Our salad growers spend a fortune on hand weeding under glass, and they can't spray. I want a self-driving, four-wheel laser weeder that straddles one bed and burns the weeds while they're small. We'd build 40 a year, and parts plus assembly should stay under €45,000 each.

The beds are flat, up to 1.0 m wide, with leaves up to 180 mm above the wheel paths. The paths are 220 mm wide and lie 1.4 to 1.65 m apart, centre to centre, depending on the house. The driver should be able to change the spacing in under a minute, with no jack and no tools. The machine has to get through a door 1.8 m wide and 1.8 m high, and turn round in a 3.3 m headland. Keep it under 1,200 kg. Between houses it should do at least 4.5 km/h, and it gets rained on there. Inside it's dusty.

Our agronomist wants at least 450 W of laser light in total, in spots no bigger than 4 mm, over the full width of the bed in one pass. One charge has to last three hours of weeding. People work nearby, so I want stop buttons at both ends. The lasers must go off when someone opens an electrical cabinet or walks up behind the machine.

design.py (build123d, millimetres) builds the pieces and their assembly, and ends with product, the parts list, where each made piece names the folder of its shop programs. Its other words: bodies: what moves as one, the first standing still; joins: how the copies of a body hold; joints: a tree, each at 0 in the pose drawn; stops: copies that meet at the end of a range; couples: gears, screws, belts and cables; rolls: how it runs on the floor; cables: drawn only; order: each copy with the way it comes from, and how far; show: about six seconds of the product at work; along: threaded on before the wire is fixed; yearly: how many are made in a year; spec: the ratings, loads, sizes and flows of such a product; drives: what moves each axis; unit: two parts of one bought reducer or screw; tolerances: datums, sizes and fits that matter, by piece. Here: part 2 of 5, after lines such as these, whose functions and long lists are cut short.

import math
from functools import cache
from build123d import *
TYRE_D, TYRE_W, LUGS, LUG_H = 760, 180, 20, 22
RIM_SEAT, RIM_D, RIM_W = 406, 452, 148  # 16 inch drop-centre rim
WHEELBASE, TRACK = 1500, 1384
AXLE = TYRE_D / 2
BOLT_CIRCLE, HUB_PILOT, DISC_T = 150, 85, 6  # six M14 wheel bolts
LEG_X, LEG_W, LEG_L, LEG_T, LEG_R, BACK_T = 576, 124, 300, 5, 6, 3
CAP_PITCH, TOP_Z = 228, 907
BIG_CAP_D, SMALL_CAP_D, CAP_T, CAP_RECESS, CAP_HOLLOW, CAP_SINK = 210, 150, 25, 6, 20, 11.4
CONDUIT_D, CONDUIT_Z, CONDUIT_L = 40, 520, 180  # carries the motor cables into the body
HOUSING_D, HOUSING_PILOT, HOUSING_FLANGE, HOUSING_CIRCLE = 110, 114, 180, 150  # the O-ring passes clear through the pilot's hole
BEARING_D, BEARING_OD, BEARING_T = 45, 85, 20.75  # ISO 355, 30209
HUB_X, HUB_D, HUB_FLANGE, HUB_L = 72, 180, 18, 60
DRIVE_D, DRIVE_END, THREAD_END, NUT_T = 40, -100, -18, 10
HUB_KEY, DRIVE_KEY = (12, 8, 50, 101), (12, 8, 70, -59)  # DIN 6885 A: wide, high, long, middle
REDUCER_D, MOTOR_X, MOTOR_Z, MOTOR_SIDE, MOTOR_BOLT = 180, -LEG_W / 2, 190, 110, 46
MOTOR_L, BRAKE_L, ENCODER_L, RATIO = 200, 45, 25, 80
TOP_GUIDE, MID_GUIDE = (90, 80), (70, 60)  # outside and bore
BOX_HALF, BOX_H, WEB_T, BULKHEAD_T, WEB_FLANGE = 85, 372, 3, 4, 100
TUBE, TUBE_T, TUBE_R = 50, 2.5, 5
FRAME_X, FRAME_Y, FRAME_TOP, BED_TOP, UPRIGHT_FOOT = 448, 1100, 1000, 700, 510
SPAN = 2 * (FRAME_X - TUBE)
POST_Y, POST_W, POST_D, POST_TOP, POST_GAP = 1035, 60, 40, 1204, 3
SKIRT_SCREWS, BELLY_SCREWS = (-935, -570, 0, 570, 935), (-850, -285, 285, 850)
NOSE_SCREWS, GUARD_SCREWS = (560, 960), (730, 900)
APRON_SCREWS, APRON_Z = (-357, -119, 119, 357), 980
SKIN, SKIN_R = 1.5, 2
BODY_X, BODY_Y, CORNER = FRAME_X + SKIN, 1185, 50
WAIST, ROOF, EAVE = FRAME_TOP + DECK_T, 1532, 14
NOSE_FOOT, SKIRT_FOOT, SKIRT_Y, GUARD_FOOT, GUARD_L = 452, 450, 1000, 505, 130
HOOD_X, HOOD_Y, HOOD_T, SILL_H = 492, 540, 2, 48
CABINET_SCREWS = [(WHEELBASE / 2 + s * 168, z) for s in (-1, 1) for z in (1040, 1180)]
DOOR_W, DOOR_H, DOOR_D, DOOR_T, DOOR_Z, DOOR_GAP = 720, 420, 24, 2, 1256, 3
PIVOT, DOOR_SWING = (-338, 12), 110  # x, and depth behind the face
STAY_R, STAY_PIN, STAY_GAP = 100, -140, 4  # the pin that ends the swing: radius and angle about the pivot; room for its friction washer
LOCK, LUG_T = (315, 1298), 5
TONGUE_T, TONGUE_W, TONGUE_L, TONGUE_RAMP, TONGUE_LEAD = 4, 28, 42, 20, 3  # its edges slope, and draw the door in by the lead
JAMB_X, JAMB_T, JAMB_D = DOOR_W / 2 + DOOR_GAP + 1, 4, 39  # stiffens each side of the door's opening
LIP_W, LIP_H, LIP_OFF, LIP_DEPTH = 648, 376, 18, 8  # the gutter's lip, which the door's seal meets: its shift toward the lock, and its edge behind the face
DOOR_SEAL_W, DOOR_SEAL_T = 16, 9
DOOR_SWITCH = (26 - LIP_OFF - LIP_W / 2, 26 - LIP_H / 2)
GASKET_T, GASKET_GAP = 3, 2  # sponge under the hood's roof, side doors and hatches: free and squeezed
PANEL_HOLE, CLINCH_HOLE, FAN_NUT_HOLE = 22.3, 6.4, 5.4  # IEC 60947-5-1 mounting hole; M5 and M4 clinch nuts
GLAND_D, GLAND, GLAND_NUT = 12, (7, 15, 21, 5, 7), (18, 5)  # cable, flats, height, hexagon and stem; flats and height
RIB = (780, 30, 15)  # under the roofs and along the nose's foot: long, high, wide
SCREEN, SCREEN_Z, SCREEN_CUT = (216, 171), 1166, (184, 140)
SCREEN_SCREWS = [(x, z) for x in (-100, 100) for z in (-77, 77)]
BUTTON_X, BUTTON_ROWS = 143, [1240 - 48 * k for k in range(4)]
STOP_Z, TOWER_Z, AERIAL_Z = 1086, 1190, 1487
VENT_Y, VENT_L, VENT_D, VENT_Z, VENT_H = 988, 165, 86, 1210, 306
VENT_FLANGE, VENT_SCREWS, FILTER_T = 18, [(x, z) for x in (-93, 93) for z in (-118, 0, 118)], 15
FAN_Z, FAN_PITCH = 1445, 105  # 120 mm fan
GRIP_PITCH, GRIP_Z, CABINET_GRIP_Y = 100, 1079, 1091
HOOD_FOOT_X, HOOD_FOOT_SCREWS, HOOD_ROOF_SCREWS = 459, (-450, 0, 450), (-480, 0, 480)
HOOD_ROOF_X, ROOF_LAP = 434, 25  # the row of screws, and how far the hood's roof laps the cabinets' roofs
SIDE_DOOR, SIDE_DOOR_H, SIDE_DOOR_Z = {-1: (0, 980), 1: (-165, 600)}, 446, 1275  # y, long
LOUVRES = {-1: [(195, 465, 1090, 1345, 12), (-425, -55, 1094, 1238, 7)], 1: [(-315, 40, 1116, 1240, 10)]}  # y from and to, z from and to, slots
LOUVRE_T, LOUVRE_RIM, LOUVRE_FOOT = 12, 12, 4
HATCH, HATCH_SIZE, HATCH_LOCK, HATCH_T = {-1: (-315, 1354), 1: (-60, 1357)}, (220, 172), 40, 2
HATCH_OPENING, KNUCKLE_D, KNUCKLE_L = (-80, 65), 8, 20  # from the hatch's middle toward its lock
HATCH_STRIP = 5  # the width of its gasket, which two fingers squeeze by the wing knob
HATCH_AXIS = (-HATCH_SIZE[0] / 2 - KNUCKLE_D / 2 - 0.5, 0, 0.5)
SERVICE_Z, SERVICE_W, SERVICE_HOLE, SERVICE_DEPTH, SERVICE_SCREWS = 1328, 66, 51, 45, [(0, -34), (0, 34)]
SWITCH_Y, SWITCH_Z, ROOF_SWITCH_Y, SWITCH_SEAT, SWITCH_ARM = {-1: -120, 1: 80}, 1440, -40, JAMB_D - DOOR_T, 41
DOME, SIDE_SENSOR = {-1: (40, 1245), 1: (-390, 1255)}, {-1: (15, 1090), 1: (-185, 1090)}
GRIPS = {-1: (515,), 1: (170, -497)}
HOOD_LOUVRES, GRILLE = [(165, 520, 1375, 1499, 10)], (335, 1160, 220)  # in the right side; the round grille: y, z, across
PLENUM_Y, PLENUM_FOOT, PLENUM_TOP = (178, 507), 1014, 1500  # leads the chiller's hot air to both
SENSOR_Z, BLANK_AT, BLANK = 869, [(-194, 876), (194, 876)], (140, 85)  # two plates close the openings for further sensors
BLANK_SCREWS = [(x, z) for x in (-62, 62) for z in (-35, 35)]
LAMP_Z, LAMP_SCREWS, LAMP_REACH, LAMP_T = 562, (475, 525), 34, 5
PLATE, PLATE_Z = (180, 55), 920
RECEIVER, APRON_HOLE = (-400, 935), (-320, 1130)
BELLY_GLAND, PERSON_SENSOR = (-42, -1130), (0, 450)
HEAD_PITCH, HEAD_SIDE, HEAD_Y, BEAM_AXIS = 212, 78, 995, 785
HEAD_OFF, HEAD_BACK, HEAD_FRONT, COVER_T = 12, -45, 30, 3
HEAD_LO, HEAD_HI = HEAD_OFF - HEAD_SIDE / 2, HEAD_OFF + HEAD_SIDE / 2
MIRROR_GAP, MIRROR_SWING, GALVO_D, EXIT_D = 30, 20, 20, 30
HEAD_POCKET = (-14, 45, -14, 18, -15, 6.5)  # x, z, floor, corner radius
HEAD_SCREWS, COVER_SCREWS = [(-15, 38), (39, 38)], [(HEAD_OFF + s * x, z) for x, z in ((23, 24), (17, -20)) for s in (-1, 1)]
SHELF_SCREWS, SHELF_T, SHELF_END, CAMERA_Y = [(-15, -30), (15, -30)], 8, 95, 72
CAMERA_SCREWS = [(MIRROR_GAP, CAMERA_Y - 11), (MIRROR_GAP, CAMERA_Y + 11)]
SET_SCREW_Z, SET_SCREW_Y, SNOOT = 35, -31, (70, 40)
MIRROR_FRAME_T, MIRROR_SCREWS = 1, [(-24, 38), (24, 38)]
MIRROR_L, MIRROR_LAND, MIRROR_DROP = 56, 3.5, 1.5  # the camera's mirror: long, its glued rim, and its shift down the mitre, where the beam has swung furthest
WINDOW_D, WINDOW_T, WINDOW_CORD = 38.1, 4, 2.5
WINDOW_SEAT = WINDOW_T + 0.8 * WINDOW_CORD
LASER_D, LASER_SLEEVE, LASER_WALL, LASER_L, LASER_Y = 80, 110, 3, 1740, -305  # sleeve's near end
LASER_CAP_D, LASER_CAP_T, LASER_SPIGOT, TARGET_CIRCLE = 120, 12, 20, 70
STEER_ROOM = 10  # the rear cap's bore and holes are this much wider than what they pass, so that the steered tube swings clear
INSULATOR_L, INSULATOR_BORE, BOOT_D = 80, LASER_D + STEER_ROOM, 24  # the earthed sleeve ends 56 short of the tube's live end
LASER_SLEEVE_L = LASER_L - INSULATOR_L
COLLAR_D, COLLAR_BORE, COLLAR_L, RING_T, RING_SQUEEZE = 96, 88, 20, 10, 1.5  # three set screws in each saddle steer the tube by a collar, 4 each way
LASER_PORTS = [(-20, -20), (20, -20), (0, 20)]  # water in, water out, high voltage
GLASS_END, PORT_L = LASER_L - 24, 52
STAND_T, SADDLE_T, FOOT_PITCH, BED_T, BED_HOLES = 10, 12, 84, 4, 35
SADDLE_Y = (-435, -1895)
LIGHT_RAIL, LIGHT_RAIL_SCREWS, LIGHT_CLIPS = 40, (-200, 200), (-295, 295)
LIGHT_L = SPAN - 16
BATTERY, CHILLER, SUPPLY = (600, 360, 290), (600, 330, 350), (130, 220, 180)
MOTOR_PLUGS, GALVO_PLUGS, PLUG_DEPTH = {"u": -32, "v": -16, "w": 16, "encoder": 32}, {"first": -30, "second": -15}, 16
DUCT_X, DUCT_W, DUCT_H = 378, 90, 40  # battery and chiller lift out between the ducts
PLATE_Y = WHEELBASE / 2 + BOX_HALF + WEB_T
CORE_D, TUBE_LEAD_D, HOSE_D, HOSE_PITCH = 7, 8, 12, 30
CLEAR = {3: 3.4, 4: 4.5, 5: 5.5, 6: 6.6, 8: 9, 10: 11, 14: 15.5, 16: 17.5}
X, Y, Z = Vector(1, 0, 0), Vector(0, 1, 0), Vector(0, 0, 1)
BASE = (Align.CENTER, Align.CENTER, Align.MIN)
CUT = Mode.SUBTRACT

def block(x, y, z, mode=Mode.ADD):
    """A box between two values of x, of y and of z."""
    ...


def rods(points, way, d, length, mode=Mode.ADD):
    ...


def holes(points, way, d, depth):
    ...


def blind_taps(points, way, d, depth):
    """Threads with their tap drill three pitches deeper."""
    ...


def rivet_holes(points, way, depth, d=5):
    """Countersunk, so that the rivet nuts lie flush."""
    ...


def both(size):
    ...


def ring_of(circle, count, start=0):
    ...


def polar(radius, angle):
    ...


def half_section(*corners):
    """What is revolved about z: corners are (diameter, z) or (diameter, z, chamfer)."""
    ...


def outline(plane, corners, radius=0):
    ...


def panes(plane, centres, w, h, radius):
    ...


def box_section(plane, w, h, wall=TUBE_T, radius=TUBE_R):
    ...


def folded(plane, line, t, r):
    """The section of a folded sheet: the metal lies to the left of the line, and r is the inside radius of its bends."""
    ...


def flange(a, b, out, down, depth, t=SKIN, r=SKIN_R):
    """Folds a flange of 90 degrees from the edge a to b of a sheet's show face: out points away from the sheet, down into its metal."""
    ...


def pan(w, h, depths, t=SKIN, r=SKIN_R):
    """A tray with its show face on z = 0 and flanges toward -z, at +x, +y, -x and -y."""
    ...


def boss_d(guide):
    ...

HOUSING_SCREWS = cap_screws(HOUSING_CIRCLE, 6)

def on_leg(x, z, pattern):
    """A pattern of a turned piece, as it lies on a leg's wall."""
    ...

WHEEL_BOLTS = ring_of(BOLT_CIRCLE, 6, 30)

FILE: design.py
@cache
def make_lock_nut():
    with BuildPart() as nut:
        revolve(half_section((BEARING_D, 0), (65, 0), (65, NUT_T, 3), (BEARING_D, NUT_T)), Axis.Z)
        with PolarLocations(32.5, 4):
            Box(5, 6, 2 * NUT_T, mode=CUT)
    return nut.part


@cache
def make_reducer():
    """In the leg's coordinates: a planetary stage over a bevel stage."""
    face, back = -LEG_T, LEG_T + 4 - LEG_W
    with BuildPart() as case:
        rods([(face, 0, 0)], -X, REDUCER_D, face - back)
        rods([(MOTOR_X, 0, 60)], Z, 104, MOTOR_Z - 76)
        extrude(panes(Plane.XY.offset(MOTOR_Z - 16), [(MOTOR_X, 0)], MOTOR_SIDE, MOTOR_SIDE, 6), 16)
        with Locations(Plane((face, 0, 0), z_dir=X)):
            CounterSinkHole(HOUSING_D / 2, HOUSING_D / 2 + 1, 12, 60)
        holes([(face, 0, 0)], -X, 60.1, face - back)
        holes([(MOTOR_X + 10, 0, 0)], -X, 116, 20)
        holes([(MOTOR_X, 0, 50)], Z, 32.1, MOTOR_Z)
        holes([(MOTOR_X, 0, 100)], Z, 84, 50)
        holes([(MOTOR_X, 0, MOTOR_Z)], -Z, 95, 5)
        holes(on_leg(face, 0, HOUSING_SCREWS), -X, 10, 24)
        holes([(MOTOR_X + a, b, MOTOR_Z) for a in both(2 * MOTOR_BOLT) for b in both(2 * MOTOR_BOLT)], -Z, 8, 16)
    return case.part


@cache
def make_reducer_output():
    start, end = THREAD_END - 1, LEG_T + 4 - LEG_W
    with BuildPart() as output:
        rods([(start, 0, 0)], -X, 60, start - end)
        rods([(MOTOR_X + 9.95, 0, 0)], -X, 112, 19.9)
        holes([(start, 0, 0)], -X, DRIVE_D, start - end)
        block((end, start), both(DRIVE_D + 6.6), both(DRIVE_KEY[0]), CUT)
    return output.part


@cache
def make_reducer_input():
    with BuildPart() as shaft:
        revolve(half_section((0, 56.1), (16, 56.1), (32, 66), (32, MOTOR_Z - 7), (0, MOTOR_Z - 7)), Axis.Z)
        rods([(0, 0, 100.05)], Z, 80, 49.9)
        holes([(0, 0, MOTOR_Z)], -Z, 19, 40)
        block(both(6), (0, 12.3), (MOTOR_Z - 40, MOTOR_Z), CUT)
    return shaft.part


@cache
def make_wheel_motor():
    with BuildPart() as case:  # 110 flange, 95 spigot, 130 circle
        extrude(panes(Plane.XY, [(0, 0)], MOTOR_SIDE, MOTOR_SIDE, 6), 12)
        with BuildSketch(Plane.XY.offset(12)):
            RegularPolygon(MOTOR_SIDE / 2, 8, major_radius=False, rotation=22.5)
        extrude(amount=MOTOR_L - 12)
        rods([(0, 0)], -Z, 94.96, 4)
        holes([(0, 0, -4)], Z, 19.1, MOTOR_L + 4)
        holes([(0, 0, 22)], Z, 63, MOTOR_L - 40)
        holes([(a, b) for a in both(2 * MOTOR_BOLT) for b in both(2 * MOTOR_BOLT)], Z, CLEAR[8], 12)
    return case.part


@cache
def make_wheel_motor_rotor():
    with BuildPart() as rotor:
        rods([(0, 0, -40)], Z, 19, 40 + MOTOR_L + BRAKE_L + 10)
        block(both(6), (0, 12), (-37, -9))  # its key, DIN 6885 6 x 6
        rods([(0, 0, 22.05)], Z, 62, MOTOR_L - 40.1)
        rods([(0, 0, MOTOR_L + 6)], Z, 80, 6)
    return rotor.part


@cache
def make_wheel_brake():
    with BuildPart() as brake:
        revolve(half_section((104, 0), (104, BRAKE_L, 2), (21, BRAKE_L), (21, 12.2), (84, 12.2), (84, 0)), Axis.Z)
        block((46, 50), both(14), (BRAKE_L, BRAKE_L + 45))  # its release lever, behind the leg's lowest cap
    return brake.part


PLUG_X, PLUG_Y = 20, dict(zip(MOTOR_PLUGS, range(-12, 13, 8)))  # where the three cores and the lead of encoder and brake leave the motor's tail


@cache
def make_wheel_encoder():
    with BuildPart() as encoder:
        revolve(half_section((90, 0), (90, ENCODER_L, 3), (0, ENCODER_L), (0, 11), (21, 11), (21, 0)), Axis.Z)
        extrude(panes(Plane.XY.offset(ENCODER_L), [(PLUG_X, 0)], 20, 44, 6), 20)
    return encoder.part


# ================================================================ wheels: z is the axle, 0 the middle of the tread
@cache
def make_tyre():
    r, crown, w, seat, bead = TYRE_D / 2, TYRE_D / 2 - LUG_H, TYRE_W / 2, RIM_SEAT / 2, RIM_W / 2 - 5
    spine = [(-52, -7, 20), (-24, 22, 23), (4, 50, 23), (24, 76, 22), (36, w + 10, 22)]  # along, across and half width at the root
    with BuildPart() as lug:
        with BuildSketch(Plane((76 - r, 0, 0), x_dir=-Y, z_dir=-X)):
            Polygon(*[(a + half, b - 8 * (b < 0)) for a, b, half in spine], *[(a - half, b - 8 * (b < 0)) for a, b, half in spine[::-1]], align=None)
        extrude(amount=78, taper=5)
        with BuildSketch(Plane.XZ):
            with BuildLine():
                shoulder = math.sqrt(r ** 2 - (w - 3) ** 2)
                ThreePointArc((shoulder, 3 - w), (r, 0), (shoulder, w - 3))
                Polyline((shoulder, w - 3), (r - 66, w - 3), (r - 66, w - 12), (crown - 18, 58), (crown - 7, 0), (crown - 18, -58), (shoulder, 3 - w))
            make_face()
        revolve(axis=Axis.Z, mode=Mode.INTERSECT)
    with BuildPart() as tyre:
        with BuildSketch(Plane.XZ):
            with BuildLine():
                Polyline((seat, bead - 16), (seat, bead), (RIM_D / 2 + 1, bead))
                ThreePointArc((RIM_D / 2 + 1, bead), (280, w), (326, w - 9))
                Polyline((326, w - 9), (341, w - 21), (351, 50), (crown - 2, 25), (crown, 0), (crown - 14, 0), (339, 40), (322, w - 23), (280, w - 13), (RIM_D / 2 + 4, bead - 14), (seat, bead - 16))
            make_face()
            mirror(about=Plane.XZ)
        revolve(axis=Axis.Z)
        pair = (lug.part.solid(), lug.part.solid().mirror(Plane.XY))
        add([pair[k % 2].transformed(rotate=(0, 0, 180 * k / LUGS)) for k in range(2 * LUGS)])
    return tyre.part


VALVE_AT, VALVE_WAY = Vector(193.5, 0, 35), Vector(-18, 0, 19).normalized()
DISC_Z = LEG_X + HUB_X + HUB_FLANGE - TRACK / 2


@cache
def make_rim():
    seat, w, well = RIM_SEAT / 2, RIM_W / 2 - 5, 184
    with BuildPart() as rim:
        line = [(RIM_D / 2, w), (seat, w), (seat, 44), (well, 26), (well, -26), (seat, -44), (seat, -w), (RIM_D / 2, -w)]
        with BuildSketch(Plane.XZ):
            add(folded(Plane.XY, line[::-1], 4, 0.5))
            add(folded(Plane.XY, [(HUB_PILOT / 2, DISC_Z), (135, DISC_Z), (well - 2, DISC_Z + 16)], DISC_T, 20))
        revolve(axis=Axis.Z)
        with Locations((0, 0, w + 3), (0, 0, -w - 3)):
            Torus(RIM_D / 2 - 2, 3)
        holes([(u, v, DISC_Z) for u, v in WHEEL_BOLTS], Z, CLEAR[14], DISC_T)
        with BuildSketch(Plane.XY.offset(DISC_Z)):  # the gaps between the disc's four welded arms
            for k in range(4):
                SlotArc(CenterArc((0, 0), well - 9, 25 + 90 * k, 40, mode=Mode.PRIVATE), 8)
        extrude(amount=30, mode=CUT)
        holes([VALVE_AT - VALVE_WAY * 8], VALVE_WAY, 10, 16)
    return rim.part


@cache
def make_tyre_valve():
    with BuildPart() as valve:
        revolve(half_section((0, -4), (10, -4), (10, 6), (9, 18), (7, 18), (7, 28), (9, 28), (9, 38, 1), (0, 38)), Axis.Z)
    return valve.part


# ================================================================ cabinets: y = 0 is the face and z = 0 the waist; the front one is turned half round
SHELL_H = ROOF - WAIST - EAVE - SKIN * math.sin(math.radians(45))
SLANT = {s: Vector(s, 1, 0).normalized() for s in (-1, 1)}


def body_plan(back, inset=0):
    """The chamfered plan of either end, from y = back to the face."""
    x, c = BODY_X - inset, CORNER - inset * (1 - math.tan(math.radians(22.5)))
    return [(x, back), (x, -inset - c), (x - c, -inset), (c - x, -inset), (-x, -inset - c), (-x, back)]


def on_chamfer(s, z):
    return Vector(s * (BODY_X - CORNER / 2), -CORNER / 2, z - WAIST)


FAN_SCREWS = [(k * FAN_PITCH / 2, k * FAN_PITCH / 2) for k in (-1, 1)]
VENT_DROP = FAN_Z - VENT_Z - VENT_H / 2
VENT_NUTS = [(x, z - VENT_DROP) for x, z in VENT_SCREWS]  # from the fan's middle


def cabinet_shell(vents, corner_holes, grips):
    top = DOOR_Z + DOOR_H / 2 + DOOR_GAP + 0.3
    with BuildPart() as shell:
        extrude(folded(Plane.XY, body_plan(HOOD_Y - BODY_Y), SKIN, SKIN_R), SHELL_H)
        block(both(DOOR_W + 2 * DOOR_GAP), (-SKIN, 0), (DOOR_Z - DOOR_H / 2 - DOOR_GAP - WAIST, top - WAIST), CUT)
        arch = boss_d(TOP_GUIDE) + 8  # passes over the guide tubes, behind the legs
        block(both(2 * BODY_X), [WHEELBASE / 2 - BODY_Y + v for v in both(arch)], (0, AXLE + TOP_Z - WAIST), CUT)
        holes([(-BODY_X, WHEELBASE / 2 - BODY_Y, AXLE + TOP_Z - WAIST)], X, arch, 2 * BODY_X)
        holes([(-BODY_X, y - BODY_Y, z - WAIST) for y, z in CABINET_SCREWS], X, CLEAR[5], 2 * BODY_X)
        for s, z in corner_holes:
            holes([on_chamfer(s, z)], -SLANT[s], PANEL_HOLE, SKIN + 1)
        for s in vents:
            holes([(s * BODY_X, VENT_Y - BODY_Y, FAN_Z - WAIST)], -s * X, 112, SKIN)
            holes([(s * BODY_X, VENT_Y - BODY_Y + s * a, FAN_Z - WAIST + b) for a, b in FAN_SCREWS + VENT_NUTS], -s * X, FAN_NUT_HOLE, SKIN)
        for s in grips:
            holes([(s * BODY_X, CABINET_GRIP_Y - BODY_Y, GRIP_Z - WAIST + v) for v in both(GRIP_PITCH)], -s * X, CLEAR[5], SKIN)
    return shell.part


CORNER_HOLES = [(-1, STOP_Z), (1, STOP_Z), (1, TOWER_Z)]


@cache
def make_control_cabinet():
    return cabinet_shell((-1, 1), [*CORNER_HOLES, (-1, AERIAL_Z)], (1,))


@cache
def make_front_cabinet():
    return cabinet_shell((-1,), CORNER_HOLES, ())


@cache
def make_cabinet_roof():
    """z = 0 is its top. Five eaves slope at 45 degrees, and flare to close the corners."""
    tangent = (SKIN_R + SKIN) * math.tan(math.radians(22.5))
    plan = [Vector(*p) for p in body_plan(HOOD_Y - BODY_Y, EAVE + tangent)]
    slope, relief, flare = EAVE * math.sqrt(2) - tangent, 1, 6
    with BuildPart() as roof:
        extrude(outline(Plane.XY, plan), -SKIN)
        for k, (a, b) in enumerate(zip(plan, plan[1:])):
            along = (b - a).normalized()
            a, b = a + along * relief * (k > 0), b - along * relief * (k < 4)
            out, length = along.cross(Z), (b - a).length
            extrude(folded(Plane(a, x_dir=out, z_dir=out.cross(-Z)), [(-1, 0), (tangent, 0), (tangent + EAVE, EAVE)], SKIN, SKIN_R), length, dir=along)
            down = (out - Z).normalized()
            eave = Plane(a + out * tangent + down * tangent, x_dir=along, z_dir=along.cross(down))
            extrude(outline(eave, [(0, 0), (length, 0), (length + flare * (k < 4), slope), (-flare * (k > 0), slope)]), SKIN, dir=(-out - Z).normalized())
    return roof.part


@cache
def make_cabinet_apron():
    """The floor of the overhang; its flange is the white strip on the end rail."""
    edge = FRAME_Y - BODY_Y + SKIN + SKIN_R
    with BuildPart() as apron:
        extrude(outline(Plane.XY, body_plan(edge, SKIN), 2.5), SKIN)
        flange((-376, edge, SKIN), (376, edge, SKIN), -Y, -Z, 43)
        holes([(x, FRAME_Y - BODY_Y, APRON_Z - WAIST) for x in APRON_SCREWS], Y, CLEAR[5], SKIN)
        holes([(APRON_HOLE[0], APRON_HOLE[1] - BODY_Y)], Z, GLAND_D + 0.4, SKIN)  # for an M12 gland
        holes([(x, -JAMB_D / 2) for x in both(DOOR_W - 20)], Z, 8, SKIN)  # drain the door's gutter
    return apron.part


@cache
def make_vent_box():
    bend = SKIN + SKIN_R
    with BuildPart() as box:
        pan(VENT_L, VENT_H, [VENT_D - bend, VENT_D] * 2)
        for s in (-1, 1):
            flange(*[(s * (VENT_L / 2 - SKIN), y, bend - VENT_D) for y in both(VENT_H - 2 * bend)], -Z, s * X, VENT_FLANGE + SKIN)
        holes([(x, y, -VENT_D) for x, y in VENT_SCREWS], Z, CLEAR[4] + 0.5, SKIN)
        extrude(panes(Plane.XY, [(0, z + 11 * k) for z in (-57, 60) for k in range(8)], 112, 5.5, 2), -SKIN, mode=CUT)
    return box.part


@cache
def make_filter_mat():
    with BuildPart() as mat:  # a little larger than the box that it is pushed into
        block(both(VENT_L - SKIN), both(VENT_H - SKIN), (-FILTER_T, 0))
    return mat.part


def door(hand, screen):
    """z = 0 is its face; hand is the side of its hinge."""
    with BuildPart() as leaf:
        pan(DOOR_W, DOOR_H, [DOOR_D] * 4, DOOR_T)
        holes([(-hand * PIVOT[0], -DOOR_H / 2, -PIVOT[1])], Y, 6.3, DOOR_H)
        holes([(-hand * LOCK[0], LOCK[1] - DOOR_Z)], -Z, PANEL_HOLE, DOOR_T)
        if screen:
            extrude(panes(Plane.XY, [(0, SCREEN_Z - DOOR_Z)], *SCREEN_CUT, 2), -DOOR_T, mode=CUT)
            holes([(x, SCREEN_Z - DOOR_Z + z) for x, z in SCREEN_SCREWS], -Z, CLEAR[4], DOOR_T)
            holes([(x, z - DOOR_Z) for x in both(2 * BUTTON_X) for z in BUTTON_ROWS], -Z, PANEL_HOLE, DOOR_T)
    return leaf.part


@cache
def make_control_door():
    return door(1, True)


@cache
def make_front_door():
    return door(-1, False)


@cache
def make_door_jamb():
    with BuildPart() as jamb:
        extrude(outline(Plane.YZ, [(-SKIN, SKIN), (-JAMB_D, SKIN), (-JAMB_D, SHELL_H - 6), (-SKIN, SHELL_H - 6)], 3), JAMB_T / 2, both=True)
    return jamb.part


@cache
def make_hinge_lug():
    with BuildPart() as lug:
        extrude(panes(Plane.XY, [(0, PIVOT[1] - SKIN - 12)], 2 * (JAMB_X + PIVOT[0]), 24, 2), LUG_T)
        holes([(0, 0)], Z, 5, LUG_T)
    return lug.part


@cache
def make_stay_lug():
    """Carries the stay's pin under the gutter's lip; the door's pivot is the origin, x points to the jamb and y outward."""
    pin = polar(STAY_R, STAY_PIN)
    with BuildPart() as lug:
        extrude(outline(Plane.XY, [(pin.X + 30, -8), (pin.X - 30, -8), (pin.X - 12, pin.Y - 12), (pin.X + 12, pin.Y - 12)], 2), LUG_T / 2, both=True)
        holes([pin - Z * LUG_T / 2], Z, 5, LUG_T)
    return lug.part


@cache
def make_door_stay():
    """Stands on the door's back, inside its seal. A friction washer holds it anywhere, and the end of its slot stops the door."""
    end, back = STAY_PIN + DOOR_SWING, PIVOT[1] - DOOR_T
    with BuildPart() as stay:
        with BuildSketch():
            Circle(STAY_R + 12)
            Circle(55, mode=CUT)
            Polygon((0, 0), (0, back), (-300, back), (-300, -300), (300, -300), polar(300, end + 7), align=None, mode=Mode.INTERSECT)
            SlotArc(CenterArc((0, 0), STAY_R, STAY_PIN - 2, DOOR_SWING + 1.8, mode=Mode.PRIVATE), CLEAR[6], mode=CUT)
        extrude(amount=DOOR_T / 2, both=True)
    return stay.part


@cache
def make_friction_washer():
    with BuildPart() as washer:
        Cylinder(7, STAY_GAP + 0.6)
        Hole(3.1)
    return washer.part


@cache
def make_door_gutter():
    """The back wall of the channel round the door's opening; x points to the hinge, and an ear carries the door's switch."""
    x, y = JAMB_X + JAMB_T, (WAIST + SKIN - DOOR_Z, DOOR_H / 2 + 20)
    with BuildPart() as gutter:
        with BuildSketch():
            add(outline(Plane.XY, [(-x, y[0]), (x, y[0]), (x, y[1]), (-x, y[1])], 2))
            with Locations((-LIP_OFF, 0)):
                Rectangle(LIP_W - 2 * SKIN, LIP_H - 2 * SKIN, mode=CUT)
            with Locations(DOOR_SWITCH):
                RectangleRounded(60, 60, 4)
                Circle(PANEL_HOLE / 2, mode=CUT)
        extrude(amount=SKIN / 2, both=True)
    return gutter.part


@cache
def make_door_lip():
    x, y = LIP_W / 2, LIP_H / 2
    with BuildPart() as lip:  # two make the gutter's inner wall
        extrude(folded(Plane.XY, [(x, SKIN - y), (x, y), (-x, y)], SKIN, SKIN_R), JAMB_D - LIP_DEPTH)
    return lip.part


def gasket(size, opening, t=GASKET_T, screws=()):
    """A frame of sponge strip, stuck on at z = 0 and drawn at its free thickness."""
    with BuildPart() as frame:
        extrude(panes(Plane.XY, [(0, 0)], *size, 4), -t)
        block(both(opening[0]), both(opening[1]), (-t, 0), CUT)
        if screws:
            holes(screws, -Z, CLEAR[5] + 1, t)
    return frame.part


@cache
def make_door_seal():
    return gasket((LIP_W + DOOR_SEAL_W, LIP_H + DOOR_SEAL_W), (LIP_W - DOOR_SEAL_W, LIP_H - DOOR_SEAL_W), DOOR_SEAL_T)


TONGUE_Z, HATCH_TONGUE_Z = -JAMB_D - SKIN - LUG_T, -HATCH_T - GASKET_GAP - SKIN - LUG_T
KEEPER_X = DOOR_W / 2 - LOCK[0] - 14  # from the lock to the keeper's edge


@cache
def make_door_keeper():
    """The tongue turns in behind it; x = 0 is the edge toward the lock."""
    with BuildPart() as keeper:
        extrude(panes(Plane.XY, [(11, 0)], 22, 40, 2), LUG_T)
    return keeper.part


@cache
def make_stiffening_rib():
    length, h, w = RIB
    with BuildPart() as rib:
        extrude(folded(Plane.YZ, [(0, h), (0, 0), (w, 0)], SKIN, SKIN_R), length / 2, both=True)
    return rib.part


TONGUE_FLAT = TONGUE_W / 2 - TONGUE_LEAD / math.tan(math.radians(TONGUE_RAMP))


@cache
def make_lock_tongue():
    y = TONGUE_W / 2
    with BuildPart() as tongue:
        extrude(outline(Plane.XY, [(-12, -y), (TONGUE_L, -y), (TONGUE_L, y), (-12, y)], 4), -TONGUE_T)
        for s in (-1, 1):
            extrude(outline(Plane.YZ, [(s * TONGUE_FLAT, 0), (s * y, -TONGUE_LEAD), (s * y, 0)]), TONGUE_L, both=True, mode=CUT)
        block(both(8.2), both(8.2), (-TONGUE_T, 0), CUT)
    return tongue.part


def lock_barrel(end):
    rods([(0, 0)], -Z, 22, -end - 0.1)
    holes([(0, 0, 5)], -Z, 14.1, 5 - end)


def lock_spindle(top, end):
    rods([(0, 0, top)], -Z, 14, top - end)
    block(both(8), both(8), (end - TONGUE_T, end))
    holes([(0, 0, end - TONGUE_T)], Z, 5, 14)


@cache
def make_lock_housing():
    with BuildPart() as housing:
        extrude(panes(Plane.XY, [(0, -44)], 26, 118, 12.9), 5)
        lock_barrel(TONGUE_Z)
    return housing.part


@cache
def make_lock_handle():
    with BuildPart() as handle:
        extrude(panes(Plane.XY.offset(5.1), [(0, -44)], 19, 108, 9.4), 9)
        fillet(handle.edges().group_by(Axis.Z)[-1], 3)
        rods([(0, -88, 12)], Z, 12, 4)  # the cover of its keyhole
        lock_spindle(5.1, TONGUE_Z)
    return handle.part


@cache
def make_hatch_lock():
    with BuildPart() as housing:
        rods([(0, 0)], Z, 26, 2)
        lock_barrel(HATCH_TONGUE_Z)
    return housing.part


@cache
def make_hatch_knob():
    with BuildPart() as knob:
        rods([(0, 0, 2.1)], Z, 20, 2)
        extrude(panes(Plane.XY.offset(2.1), [(0, 0)], 5, 20, 2), 12)
        lock_spindle(2.1, HATCH_TONGUE_Z)
    return knob.part


@cache
def make_door_pivot():
    with BuildPart() as pivot:  # its shoulder ends at z = 0
        revolve(half_section((0, -6), (5, -6, 0.5), (5, 0), (6, 0), (6, 6), (10, 6), (10, 10.5, 0.5), (0, 10.5)), Axis.Z)
    return pivot.part


@cache
def make_door_washer():
    with BuildPart() as washer:
        revolve(half_section((6.2, 0), (12, 0), (12, DOOR_GAP), (6.2, DOOR_GAP)), Axis.Z)
    return washer.part


# ================================================================ hood, skirts and nose
HOOD_H = ROOF - WAIST
HOOD_Z = WAIST + HOOD_H / 2


def side_door_screws(s):
    y, length = SIDE_DOOR[s]
    count = math.ceil(length / 250)
    return [(y + (length - 100) * (k / (count - 1) - 0.5), SIDE_DOOR_Z + b) for k in range(count) for b in both(SIDE_DOOR_H - 20)]


def side_opening(s):
    return SIDE_DOOR[s][1] - 22, SIDE_DOOR_H - 42


def louvre_size(row):
    """Its middle as (y, z), its width and its height."""
    y0, y1, z0, z1, _ = row
    return ((y0 + y1) / 2, (z0 + z1) / 2), y1 - y0, z1 - z0


def louvre_screws(w, h):
    return [(x, y) for x in both(w - 14) for y in both(h - 14)]


def louvre_openings(rows, flat, t):
    for middle, w, h in map(louvre_size, rows):
        (x, y), = flat([middle])
        extrude(panes(Plane.XY, [(x, y)], w - 2 * LOUVRE_RIM, h - 2 * LOUVRE_RIM, LOUVRE_RIM), -t, mode=CUT)
        holes([(x + a, y + b) for a, b in louvre_screws(w, h)], -Z, FAN_NUT_HOLE, t)


def louvre(row):
    """A frame with blades that slope at 45 degrees and shed water outward."""
    _, w, h = louvre_size(row)
    count, t = row[-1], LOUVRE_T
    pitch = (h - 2 * LOUVRE_RIM) / count
    with BuildPart() as panel:
        extrude(panes(Plane.XY, [(0, 0)], w, h, 3), t)
        block(both(w - 2 * LOUVRE_RIM), both(h - 2 * LOUVRE_RIM), (0, t), CUT)
        for y in (pitch * (k - count / 2) for k in range(1, count)):
            extrude(outline(Plane.YZ, [(y + t / 2 - 1, 0), (y + t / 2 + 1, 0), (y - t / 2 + 1, t), (y - t / 2 - 1, t)]), w / 2 - LOUVRE_RIM, both=True)
        with Locations(*[(x, y, t) for x, y in louvre_screws(w, h)]):
            CounterBoreHole(CLEAR[4] / 2, 4.25, t - LOUVRE_FOOT)
    return panel.part


@cache
def make_tall_louvre():
    return louvre(LOUVRES[-1][0])


@cache
def make_wide_louvre():
    return louvre(LOUVRES[-1][1])


@cache
def make_fine_louvre():
    return louvre(LOUVRES[1][0])


GRILLE_HOLE, GRILLE_SCREWS = GRILLE[2] - 36, [(GRILLE[0] + v, GRILLE[1]) for v in both(GRILLE[2] - 20)]


def hood_side(s):
    """z = 0 is its face; its x runs to the right of one who faces it."""
    def flat(points):
        return [(s * y, z - HOOD_Z) for y, z in points]

    with BuildPart() as side:
        pan(2 * HOOD_Y, HOOD_H, (62, HOOD_X - HOOD_ROOF_X + 12, 62, 44), HOOD_T)
        extrude(panes(Plane.XY, flat([(SIDE_DOOR[s][0], SIDE_DOOR_Z)]), *side_opening(s), 6), -HOOD_T, mode=CUT)
        holes(flat(side_door_screws(s)), -Z, CLINCH_HOLE, HOOD_T)
        holes(flat([(y, GRIP_Z + v) for y in GRIPS[s] for v in both(GRIP_PITCH)]), -Z, CLEAR[5], HOOD_T)
        holes([(y, HOOD_H / 2, HOOD_ROOF_X - HOOD_X) for y in HOOD_ROOF_SCREWS], -Y, CLINCH_HOLE, HOOD_T)
        holes([(y, -HOOD_H / 2, HOOD_FOOT_X - HOOD_X) for y in HOOD_FOOT_SCREWS], Y, CLEAR[5] + 1, HOOD_T)
        if s > 0:
            louvre_openings(HOOD_LOUVRES, flat, HOOD_T)
            holes(flat([GRILLE[:2]]), -Z, GRILLE_HOLE, HOOD_T)
            holes(flat(GRILLE_SCREWS), -Z, CLINCH_HOLE, HOOD_T)
    return side.part


@cache
def make_left_hood_side():
    return hood_side(-1)


@cache
def make_right_hood_side():
    return hood_side(1)


ROOF_SCREWS = [(x, y) for x in both(2 * HOOD_ROOF_X) for y in HOOD_ROOF_SCREWS]


@cache
def make_hood_roof():
    with BuildPart() as roof:
        with BuildSketch():
            RectangleRounded(2 * HOOD_X, 2 * HOOD_Y, 4)
            RectangleRounded(2 * HOOD_ROOF_X + 20, 2 * (HOOD_Y + ROOF_LAP), 4)
        extrude(amount=SKIN)
        holes(ROOF_SCREWS, Z, CLEAR[5], SKIN)
    return roof.part


@cache
def make_roof_gasket():
    w, length = 2 * HOOD_ROOF_X, 2 * HOOD_Y + ROOF_LAP
    return gasket((w + 20, length + 20), (w - 20, length - 20), screws=ROOF_SCREWS)


def side_gasket(s):
    y, length = SIDE_DOOR[s]
    return gasket((length - 2, SIDE_DOOR_H - 2), side_opening(s), screws=[(a - y, b - SIDE_DOOR_Z) for a, b in side_door_screws(s)])


@cache
def make_left_gasket():
    return side_gasket(-1)


@cache
def make_right_gasket():
    return side_gasket(1)


# From the chiller's top edge, under the cable duct, and up outside it to the hood's side
PLENUM_X = DUCT_X + DUCT_W / 2 + 4
PLENUM_LINE = [(CHILLER[0] / 2 + 1, WAIST + CHILLER[2]), (PLENUM_X, WAIST + CHILLER[2]), (PLENUM_X, PLENUM_TOP), (HOOD_X - HOOD_T, PLENUM_TOP)]


@cache
def make_plenum_cheek():
    with BuildPart() as cheek:
        extrude(outline(Plane.XZ, [*PLENUM_LINE, (PLENUM_LINE[-1][0], PLENUM_FOOT), (PLENUM_LINE[0][0], PLENUM_FOOT)], SKIN + SKIN_R), SKIN / 2, both=True)
    return cheek.part


@cache
def make_plenum_top():
    with BuildPart() as top:
        extrude(folded(Plane.XZ, PLENUM_LINE, SKIN, SKIN_R), (PLENUM_Y[1] - PLENUM_Y[0] + SKIN) / 2, both=True)
    return top.part


@cache
def make_service_bracket():
    """Stands between the deck and the cable duct; z = 0 is its face, and the origin the fitting's middle."""
    x, foot, top = SERVICE_W / 2, WAIST - SERVICE_Z, FRAME_TOP + BOX_H + DUCT_H - 10 - SERVICE_Z
    with BuildPart() as bracket:
        extrude(outline(Plane.XY, [(-x, foot), (x, foot), (x, top), (-x, top)], 2), -WEB_T)
        holes([(0, 0)], -Z, SERVICE_HOLE, WEB_T)
        rivet_holes(SERVICE_SCREWS, -Z, WEB_T)
    return bracket.part


def switch_bracket(reach):
    """Stands on a cable duct's outer wall; z = 0 is its face, and the origin the switch's middle."""
    with BuildPart() as bracket:
        extrude(folded(Plane.YZ, [(20, 0), (-SWITCH_ARM, 0), (-SWITCH_ARM, -reach)], WEB_T, WEB_T), 25, both=True)
        holes([(0, 0)], -Z, PANEL_HOLE, WEB_T)
    return bracket.part


@cache
def make_side_switch_bracket():
    return switch_bracket(HOOD_X + GASKET_GAP - SWITCH_SEAT - DUCT_X - DUCT_W / 2)


@cache
def make_roof_switch_bracket():
    return switch_bracket(ROOF + GASKET_GAP - SWITCH_SEAT - FRAME_TOP - BOX_H - 12)


def side_door(s):
    """z = 0 is its face; its x runs to the right of one who faces it."""
    def flat(points):
        return [(s * (y - SIDE_DOOR[s][0]), z - SIDE_DOOR_Z) for y, z in points]

    (y, z), (a, b) = HATCH[s], HATCH_OPENING
    with BuildPart() as leaf:
        extrude(panes(Plane.XY, [(0, 0)], SIDE_DOOR[s][1], SIDE_DOOR_H, 4), -SKIN)
        louvre_openings(LOUVRES[s], flat, SKIN)
        extrude(panes(Plane.XY, flat([(y + s * (a + b) / 2, z)]), b - a, HATCH_SIZE[1] - 30, 6), -SKIN, mode=CUT)
        holes(flat([DOME[s], SIDE_SENSOR[s]]), -Z, PANEL_HOLE, SKIN)
        holes(flat(side_door_screws(s)), -Z, CLEAR[5] + 1, SKIN)
    return leaf.part


@cache
def make_left_side_door():
    return side_door(-1)


@cache
def make_right_side_door():
    return side_door(1)


@cache
def make_hatch():
    """z = 0 is its face, and x points to its lock."""
    with BuildPart() as hatch:
        extrude(panes(Plane.XY, [(0, 0)], *HATCH_SIZE, 6), -HATCH_T)
        holes([(HATCH_LOCK, 0)], -Z, PANEL_HOLE, HATCH_T)
    return hatch.part


@cache
def make_hatch_gasket():
    size = [v - 4 for v in HATCH_SIZE]
    return gasket(size, [v - 2 * HATCH_STRIP for v in size])


@cache
def make_hatch_hinge():
    """Its fixed half, with the axis along y."""
    foot = -HATCH_AXIS[2] - HATCH_T - GASKET_GAP
    with BuildPart() as half:
        rods([(0, -1.5 * KNUCKLE_L, 0)], Y, KNUCKLE_D, 3 * KNUCKLE_L)
        block((-KNUCKLE_D, 2), both(3 * KNUCKLE_L), (foot, foot + 2))
        holes([(0, -KNUCKLE_L / 2 - 0.1, 0)], Y, KNUCKLE_D + 0.4, KNUCKLE_L + 0.2)
        rods([(0, -KNUCKLE_L, 0)], Y, KNUCKLE_D / 2, 2 * KNUCKLE_L)
    return half.part


@cache
def make_hatch_hinge_leaf():
    face = -HATCH_AXIS[2]
    with BuildPart() as half:
        rods([(0, -KNUCKLE_L / 2, 0)], Y, KNUCKLE_D, KNUCKLE_L)
        block((0, 14), both(KNUCKLE_L), (face, face + 2))
        holes([(0, -KNUCKLE_L / 2, 0)], Y, KNUCKLE_D / 2 + 0.05, KNUCKLE_L)
    return half.part


SKIRT_HOLES = [(y, BED_TOP - TUBE / 2) for y in SKIRT_SCREWS] + [(y, FRAME_TOP - TUBE / 2) for y in SKIRT_SCREWS if y]


@cache
def make_skirt():
    """x = 0 is its face and z = 0 its foot."""
    bend, notch = SKIN + SKIN_R, [WHEELBASE / 2 + v for v in both(SMALL_CAP_D + 10)]
    with BuildPart() as skirt:
        block((-SKIN, 0), both(2 * SKIRT_Y), (bend, FRAME_TOP - SKIRT_FOOT))
        for e in (-1, 1):
            block((-SKIN, 0), [e * v for v in notch], (0, 14), CUT)
        flange((0, -notch[0] + 4, bend), (0, notch[0] - 4, bend), -Z, -X, 25)
        holes([(0, y, z - SKIRT_FOOT) for y, z in SKIRT_HOLES], -X, CLEAR[5] + 1, SKIN)
        with BuildSketch(Plane.YZ):  # open to the top, so that it comes off with the legs on
            with Locations(*[(y, FRAME_TOP - SKIRT_FOOT) for y in both(WHEELBASE)]):
                SlotCenterToCenter(2 * (FRAME_TOP - AXLE - CONDUIT_Z), CONDUIT_D + 6, 90)
        extrude(amount=-SKIN, mode=CUT)
    return skirt.part


@cache
def make_nose():
    with BuildPart() as nose:
        extrude(folded(Plane.XY.offset(NOSE_FOOT - WAIST), body_plan(FRAME_Y - BODY_Y - TUBE / 2 - 9), SKIN, SKIN_R), WAIST - NOSE_FOOT)
        holes([(-BODY_X, FRAME_Y - BODY_Y - TUBE / 2, v - WAIST) for v in NOSE_SCREWS], X, CLEAR[5], 2 * BODY_X)
        holes([(0, 0, SENSOR_Z - WAIST)], -Y, PANEL_HOLE, SKIN)
        holes([(0, 0, v - WAIST) for v in LAMP_SCREWS], -Y, CLINCH_HOLE, SKIN)
        extrude(panes(Plane.XZ, [(x, z - WAIST) for x, z in BLANK_AT], BLANK[0] - 34, BLANK[1] - 24, 6), SKIN, mode=CUT)
        holes([(x + a, 0, z + b - WAIST) for x, z in BLANK_AT for a, b in BLANK_SCREWS], -Y, FAN_NUT_HOLE, SKIN)
    return nose.part


@cache
def make_blanking_plate():
    with BuildPart() as plate:
        extrude(panes(Plane.XY, [(0, 0)], *BLANK, 3), SKIN)
        holes(BLANK_SCREWS, Z, CLEAR[4], SKIN)
    return plate.part


@cache
def make_belly_pan():
    """A tongue between the corner uprights reaches the nose, and shuts in the lasers' live ends."""
    with BuildPart() as belly:
        extrude(panes(Plane.XY, [(0, -69)], 2 * FRAME_X - 10, 1958, 6), SKIN)
        extrude(panes(Plane.XY, [(0, 104 - BODY_Y)], SPAN - 4, 200, 6), SKIN)
        holes([(x, y) for x in both(2 * FRAME_X - TUBE) for y in BELLY_SCREWS], Z, CLEAR[5] + 1, SKIN)
        holes([BELLY_GLAND], Z, GLAND_D + 0.4, SKIN)
        holes([PERSON_SENSOR], Z, PANEL_HOLE, SKIN)
    return belly.part


GUARD_X, GUARD_CHAMFER = POST_GAP + POST_D, 12


@cache
def make_corner_guard():
    x, y, c = GUARD_X, GUARD_L / 2, GUARD_CHAMFER
    with BuildPart() as guard:
        extrude(folded(Plane.XY, [(0, -y), (x - c, -y), (x, c - y), (x, y - c), (x - c, y), (0, y)], SKIN, SKIN_R), FRAME_TOP - GUARD_FOOT)
        holes([(x, 0, z - GUARD_FOOT) for z in GUARD_SCREWS], -X, CLEAR[5], SKIN)
    return guard.part


@cache
def make_guard_lid():
    x, y, c = GUARD_X, GUARD_L / 2, GUARD_CHAMFER
    with BuildPart() as lid:
        extrude(outline(Plane.XY, [(0, POST_W / 2 + 1), (x, POST_W / 2 + 1), (x, y - c), (x - c, y), (0, y)], 1), SKIN / 2, both=True)
    return lid.part


@cache
def make_cable_duct():
    x = DUCT_W / 2
    with BuildPart() as duct:
        extrude(folded(Plane.XZ, [(-x, DUCT_H), (-x, 0), (x, 0), (x, DUCT_H)], SKIN, SKIN_R), PLATE_Y, both=True)
    return duct.part


@cache
def make_lamp_bracket():
    """z = 0 lies on the nose and y = 0 is the shelf."""
    t, foot = LAMP_T, 355 - LAMP_Z
    with BuildPart() as bracket:
        extrude(folded(Plane.YZ, [(foot, 0), (0, 0), (0, LAMP_REACH + 18)], t, t), 22, both=True)
        extrude(panes(Plane.XY, [(42, foot + 12), (42, foot + 52)], 86, 24, 5), t)
        holes([(0, z - LAMP_Z) for z in LAMP_SCREWS], Z, CLEAR[5], t)
        holes([(0, foot + 82)], Z, 14, t)
        holes([(0, 0, LAMP_REACH)], -Y, CLEAR[6], t)
    return bracket.part


@cache
def make_name_plate():
    with BuildPart() as plate:
        extrude(panes(Plane.XY, [(0, 0)], *PLATE, 4), 1)
    return plate.part


QUARTER = [(20, -18), (20, -5), (16, -5), (16, -10), (14, -10), (9, -5), (9, 5), (14, 10), (16, 10), (16, 5), (20, 5), (20, 18)]
LIGHT_PROFILE = [p for a, b in ((1, 0), (0, 1), (-1, 0), (0, -1)) for p in [(a * u - b * v, b * u + a * v) for u, v in QUARTER]]  # 40 x 40 with four slots


@cache
def make_light_rail():
    with BuildPart() as rail:
        extrude(outline(Plane.YZ, LIGHT_PROFILE), LIGHT_L / 2 - LIGHT_RAIL, both=True)
        holes([(x, 0, -9) for x in LIGHT_RAIL_SCREWS], Z, CLEAR[5], 18)
        holes([(x, 9, 0) for x in LIGHT_CLIPS], -Y, 5, 18)
    return rail.part


@cache
def make_rail_stub():
    with BuildPart() as stub:
        extrude(outline(Plane.YZ, LIGHT_PROFILE), TUBE / 2, both=True)
        holes([(0, 0, -9)], Z, CLEAR[5], 18)
    return stub.part


@cache
def make_light_clip():
    with BuildPart() as clip:
        extrude(panes(Plane.XY, [(0, -10)], 30, 50, 4), 3)
        holes([(0, 0), (0, -27)], Z, CLEAR[5], 3)
    return clip.part


# ================================================================ laser modules
LASER_SCREWS, TARGET_SCREWS = ring_of(LASER_SLEEVE, 3, 90), ring_of(TARGET_CIRCLE, 3, 45)
STEERING = [Vector(a, b) for a, b in ring_of(2, 3, 30)]  # from the tube's axis to a saddle's set screws

@cache
def make_laser_sleeve():
    with BuildPart() as tube:
        Cylinder(LASER_SLEEVE / 2, LASER_SLEEVE_L, align=BASE)
        holes([(0, 0)], Z, LASER_SLEEVE - 2 * LASER_WALL, LASER_SLEEVE_L)
        for a, b in LASER_SCREWS:
            holes([(a, b, z) for z in (LASER_SPIGOT / 2, LASER_SLEEVE_L - LASER_SPIGOT / 2)], -Vector(a, b), CLEAR[4], LASER_WALL + 1)
        for way in STEERING:
            holes([way * LASER_SLEEVE / 2 + Z * (LASER_Y - y) for y in SADDLE_Y], -way, CLEAR[6], LASER_WALL + 1)
    return tube.part


def laser_cap(bore, depth):
    """z = 0 is the sleeve's end, and the cap's floor lies depth beyond it."""
    spigot, top = LASER_SLEEVE - 2 * LASER_WALL - 0.6, depth + LASER_CAP_T
    revolve(half_section((0, depth), (bore, depth), (bore, -LASER_SPIGOT, 0.5), (spigot, -LASER_SPIGOT, 1), (spigot, 0), (LASER_CAP_D, 0, 0.5), (LASER_CAP_D, top, 2), (0, top)), Axis.Z)
    for a, b in LASER_SCREWS:
        holes([(a, b, -LASER_SPIGOT / 2)], -Vector(a, b), 4, 17)


@cache
def make_laser_front_cap():
    """Its three face screws hold the target while the tube is steered."""
    with BuildPart() as part:
        laser_cap(LASER_D, 0)
        holes([(0, 0)], Z, 20, LASER_CAP_T)
        holes(TARGET_SCREWS, Z, 5, LASER_CAP_T)
    return part.part


@cache
def make_laser_rear_cap():
    """An insulating cup: 56 of air lie between the electrode, which strikes at 35 kV, and the sleeve."""
    with BuildPart() as part:
        laser_cap(INSULATOR_BORE, INSULATOR_L)
        for (x, y), d in zip(LASER_PORTS, (HOSE_D, HOSE_D, BOOT_D)):
            holes([(x, y, INSULATOR_L)], Z, d + STEER_ROOM, LASER_CAP_T)
    return part.part


@cache
def make_terminal_boot():
    """Covers the tube's live terminal from the glass to the lead's insulation."""
    with BuildPart() as boot:
        revolve(half_section((10.6, 0), (BOOT_D, 0), (BOOT_D, PORT_L), (14, PORT_L + 16), (TUBE_LEAD_D, PORT_L + 16), (TUBE_LEAD_D, PORT_L), (10.6, PORT_L)), Axis.Z)
    return boot.part


@cache
def make_laser_collar():
    with BuildPart() as collar:
        a, b = both(COLLAR_L)
        revolve(half_section((COLLAR_BORE, a, 1), (COLLAR_D, a, 0.5), (COLLAR_D, b, 0.5), (COLLAR_BORE, b, 1)), Axis.Z)
    return collar.part


@cache
def make_laser_ring():
    with BuildPart() as ring:  # squeezed between the glass and its collar
        Cylinder((COLLAR_BORE + RING_SQUEEZE / 2) / 2, RING_T)
        Hole((LASER_D - RING_SQUEEZE) / 2)
    return ring.part


@cache
def make_laser_tube():
    with BuildPart() as tube:
        revolve(half_section((0, 24), (36, 24), (36, 60), (LASER_D, 80), (LASER_D, GLASS_END, 4), (0, GLASS_END)), Axis.Z)
        rods([(a, b, GLASS_END) for a, b in LASER_PORTS], Z, 11, PORT_L)
    return tube.part


SADDLE_R, SADDLE_SCREW_Z, BED_Z = 66, 74, BED_TOP - BEAM_AXIS


@cache
def make_laser_saddle():
    with BuildPart() as saddle:  # a slit clamp
        with BuildSketch(Plane.XZ):
            Rectangle(112, -BED_Z, align=(Align.CENTER, Align.MAX))
            Rectangle(24, -BED_Z, align=(Align.CENTER, Align.MAX), mode=CUT)
            Circle(SADDLE_R)
            Rectangle(28, SADDLE_SCREW_Z + 10, align=(Align.CENTER, Align.MIN))
            Circle(LASER_SLEEVE / 2, mode=CUT)
            Rectangle(3, 2 * SADDLE_R, align=(Align.CENTER, Align.MIN), mode=CUT)
        extrude(amount=SADDLE_T / 2, both=True)
        holes([(14, 0, SADDLE_SCREW_Z)], -X, CLEAR[6], 14)
        holes([(-14, 0, SADDLE_SCREW_Z)], X, 6, 14)
        for way in STEERING:
            holes([(0, 0, 0)], Vector(way.X, 0, way.Y), 5, SADDLE_R + 1)
        blind_taps([(x, 0, BED_Z) for x in both(FOOT_PITCH)], Z, 6, 14)
    return saddle.part


@cache
def make_head_stand():
    with BuildPart() as stand:
        corners = [(-52, BED_Z), (52, BED_Z), (52, HEAD_HI - 3), (HEAD_LO, HEAD_HI - 3), (HEAD_LO, BED_Z + 45), (-52, BED_Z + 28)]
        extrude(outline(Plane.XZ, corners, 3), STAND_T / 2, both=True)
        for spots, d in (([(0, 0)], 20.2), ([(MIRROR_GAP, 0)], GALVO_D + 1), (HEAD_SCREWS, CLEAR[5])):
            holes([(x, -STAND_T / 2, z) for x, z in spots], Y, d, STAND_T)
        blind_taps([(x, 0, BED_Z) for x in both(FOOT_PITCH)], Z, 6, 14)
    return stand.part


BEAM_TUBE_L, BEAM_BORE, LENS_D, LENS_T = HEAD_BACK - STAND_T - LASER_Y - LASER_CAP_T, 12, 15, 3


@cache
def make_beam_tube():
    end = BEAM_TUBE_L + STAND_T + 6
    with BuildPart() as tube:
        revolve(half_section((BEAM_BORE, -10), (19.9, -10, 0.5), (19.9, 0), (28, 0, 1), (28, BEAM_TUBE_L, 1), (19.9, BEAM_TUBE_L), (19.9, end, 0.5),
                             (LENS_D + 0.1, end), (LENS_D + 0.1, end - LENS_T), (BEAM_BORE, end - LENS_T)), Axis.Z)
    return tube.part


@cache
def make_focus_lens():
    with BuildPart() as lens:
        Cylinder(LENS_D / 2, LENS_T, align=BASE)
    return lens.part


@cache
def make_scan_head():
    x0, x1, z0, z1, floor, radius = HEAD_POCKET
    with BuildPart() as head:
        extrude(panes(Plane.XZ.offset(-HEAD_FRONT), [(HEAD_OFF, HEAD_OFF)], HEAD_SIDE, HEAD_SIDE, 2), HEAD_FRONT - HEAD_BACK)
        extrude(panes(Plane.XZ.offset(-HEAD_FRONT), [((x0 + x1) / 2, (z0 + z1) / 2)], x1 - x0, z1 - z0, radius), HEAD_FRONT - floor, mode=CUT)
        holes([(0, HEAD_BACK, 0), (MIRROR_GAP, HEAD_BACK, 0)], Y, GALVO_D, floor - HEAD_BACK)
        holes([(0, 0, HEAD_HI)], -Z, GALVO_D, HEAD_HI)
        holes([(MIRROR_GAP, 0, HEAD_LO)], Z, EXIT_D, -HEAD_LO)
        holes([(HEAD_LO, 0, SET_SCREW_Z)], X, 4, -HEAD_LO)
        holes([(HEAD_HI, SET_SCREW_Y, 0)], -X, 4, HEAD_HI - MIRROR_GAP)
        blind_taps([(x, HEAD_BACK, z) for x, z in HEAD_SCREWS], Y, 5, 12)
        blind_taps([(x, HEAD_FRONT, z) for x, z in COVER_SCREWS], -Y, 4, 9)
        blind_taps([(x, y, HEAD_LO) for x, y in SHELF_SCREWS], Z, 5, 9)
    return head.part


@cache
def make_head_cover():
    with BuildPart() as cover:
        extrude(panes(Plane.XZ, [(HEAD_OFF, HEAD_OFF)], HEAD_SIDE, HEAD_SIDE, 2), -COVER_T)
        holes([(x, 0, z) for x, z in COVER_SCREWS], Y, CLEAR[4], COVER_T)
    return cover.part


@cache
def make_camera_shelf():
    with BuildPart() as shelf:
        extrude(outline(Plane.XY, [(-24, -42), (68, -42), (68, SHELF_END), (-12, SHELF_END), (-24, 30)], 3), -SHELF_T)
        holes([(MIRROR_GAP, 0)], -Z, 35, SHELF_T)
        holes([(MIRROR_GAP, 0)], -Z, WINDOW_D + 0.2, WINDOW_SEAT)
        holes(SHELF_SCREWS + CAMERA_SCREWS, -Z, CLEAR[5], SHELF_T)
        holes([(MIRROR_GAP + x, y) for x, y in MIRROR_SCREWS], -Z, 4, SHELF_T)
    return shelf.part


SNOOT_L = 25


@cache
def make_mirror_snoot():
    """Rectangular tube, mitred for the camera's mirror."""
    with BuildPart() as snoot:
        extrude(box_section(Plane.XY, *SNOOT, 2, 2.5), -SNOOT_L - SNOOT[1])
        split(bisect_by=Plane((0, 0, -SNOOT_L), z_dir=(0, -1, 1)))
    return snoot.part


SNOOT_MOUTH = Plane((0, 0, -SNOOT_L), x_dir=X, z_dir=Y - Z)


@cache
def make_mirror_frame():
    """Carries the camera's mirror on the snoot's mitre, and comes off with two screws."""
    t, y = MIRROR_FRAME_T, SNOOT[1] / 2 + 1
    with BuildPart() as frame:
        extrude(folded(Plane.YZ, [(MIRROR_SCREWS[0][1] + 7, 0), (SNOOT_L, 0), (-y, -y - SNOOT_L)], t, t), SNOOT[0] / 2, both=True)
        extrude(panes(SNOOT_MOUTH, [(0, MIRROR_DROP)], SNOOT[0] - 2 * MIRROR_LAND, MIRROR_L - 2 * MIRROR_LAND, 2), t, mode=CUT)
        holes(MIRROR_SCREWS, -Z, CLEAR[4], t)
    return frame.part


@cache
def make_camera_mirror():
    with BuildPart() as glass:
        Box(SNOOT[0], MIRROR_L, 2, align=BASE)
    return glass.part


@cache
def make_laser_window():
    with BuildPart() as window:
        Cylinder(WINDOW_D / 2, WINDOW_T, align=BASE)
    return window.part


@cache
def make_window_ring():
    with BuildPart() as ring:
        Torus(16 + WINDOW_CORD / 2, WINDOW_CORD / 2)
    return ring.part


@cache
def make_galvanometer():
    with BuildPart() as case:
        revolve(half_section((5.1, 18), (GALVO_D - 0.04, 18, 0.5), (GALVO_D - 0.04, 52, 1), (0, 52), (0, 44), (12.1, 44), (12.1, 24), (5.1, 24)), Axis.Z)
    return case.part


@cache
def make_scan_mirror():
    with BuildPart() as rotor:
        revolve(half_section((0, 10), (5, 10), (5, 24.05), (12, 24.05), (12, 43.95), (0, 43.95)), Axis.Z)
        extrude(panes(Plane.YZ, [(0, 0)], 18, 22, 3), -1.5)
    return rotor.part


@cache
def make_aiming_camera():
    """z = 0 is its mounting face; it looks along -y."""
    with BuildPart() as camera:
        block(both(29), both(42), (-SNOOT_L - 14.5, 0))
        rods([(0, -21, -SNOOT_L)], -Y, 27, 22)
        holes([(0, -43, -SNOOT_L)], Y, 20, 2)
        rods([(0, 21, -SNOOT_L)], Y, 12, 10)
        holes([(0, y - CAMERA_Y) for _, y in CAMERA_SCREWS], -Z, 5, 10)
    return camera.part


# ================================================================ bought electrics: z = 0 is the face that they stand on
PLUG_L = 12
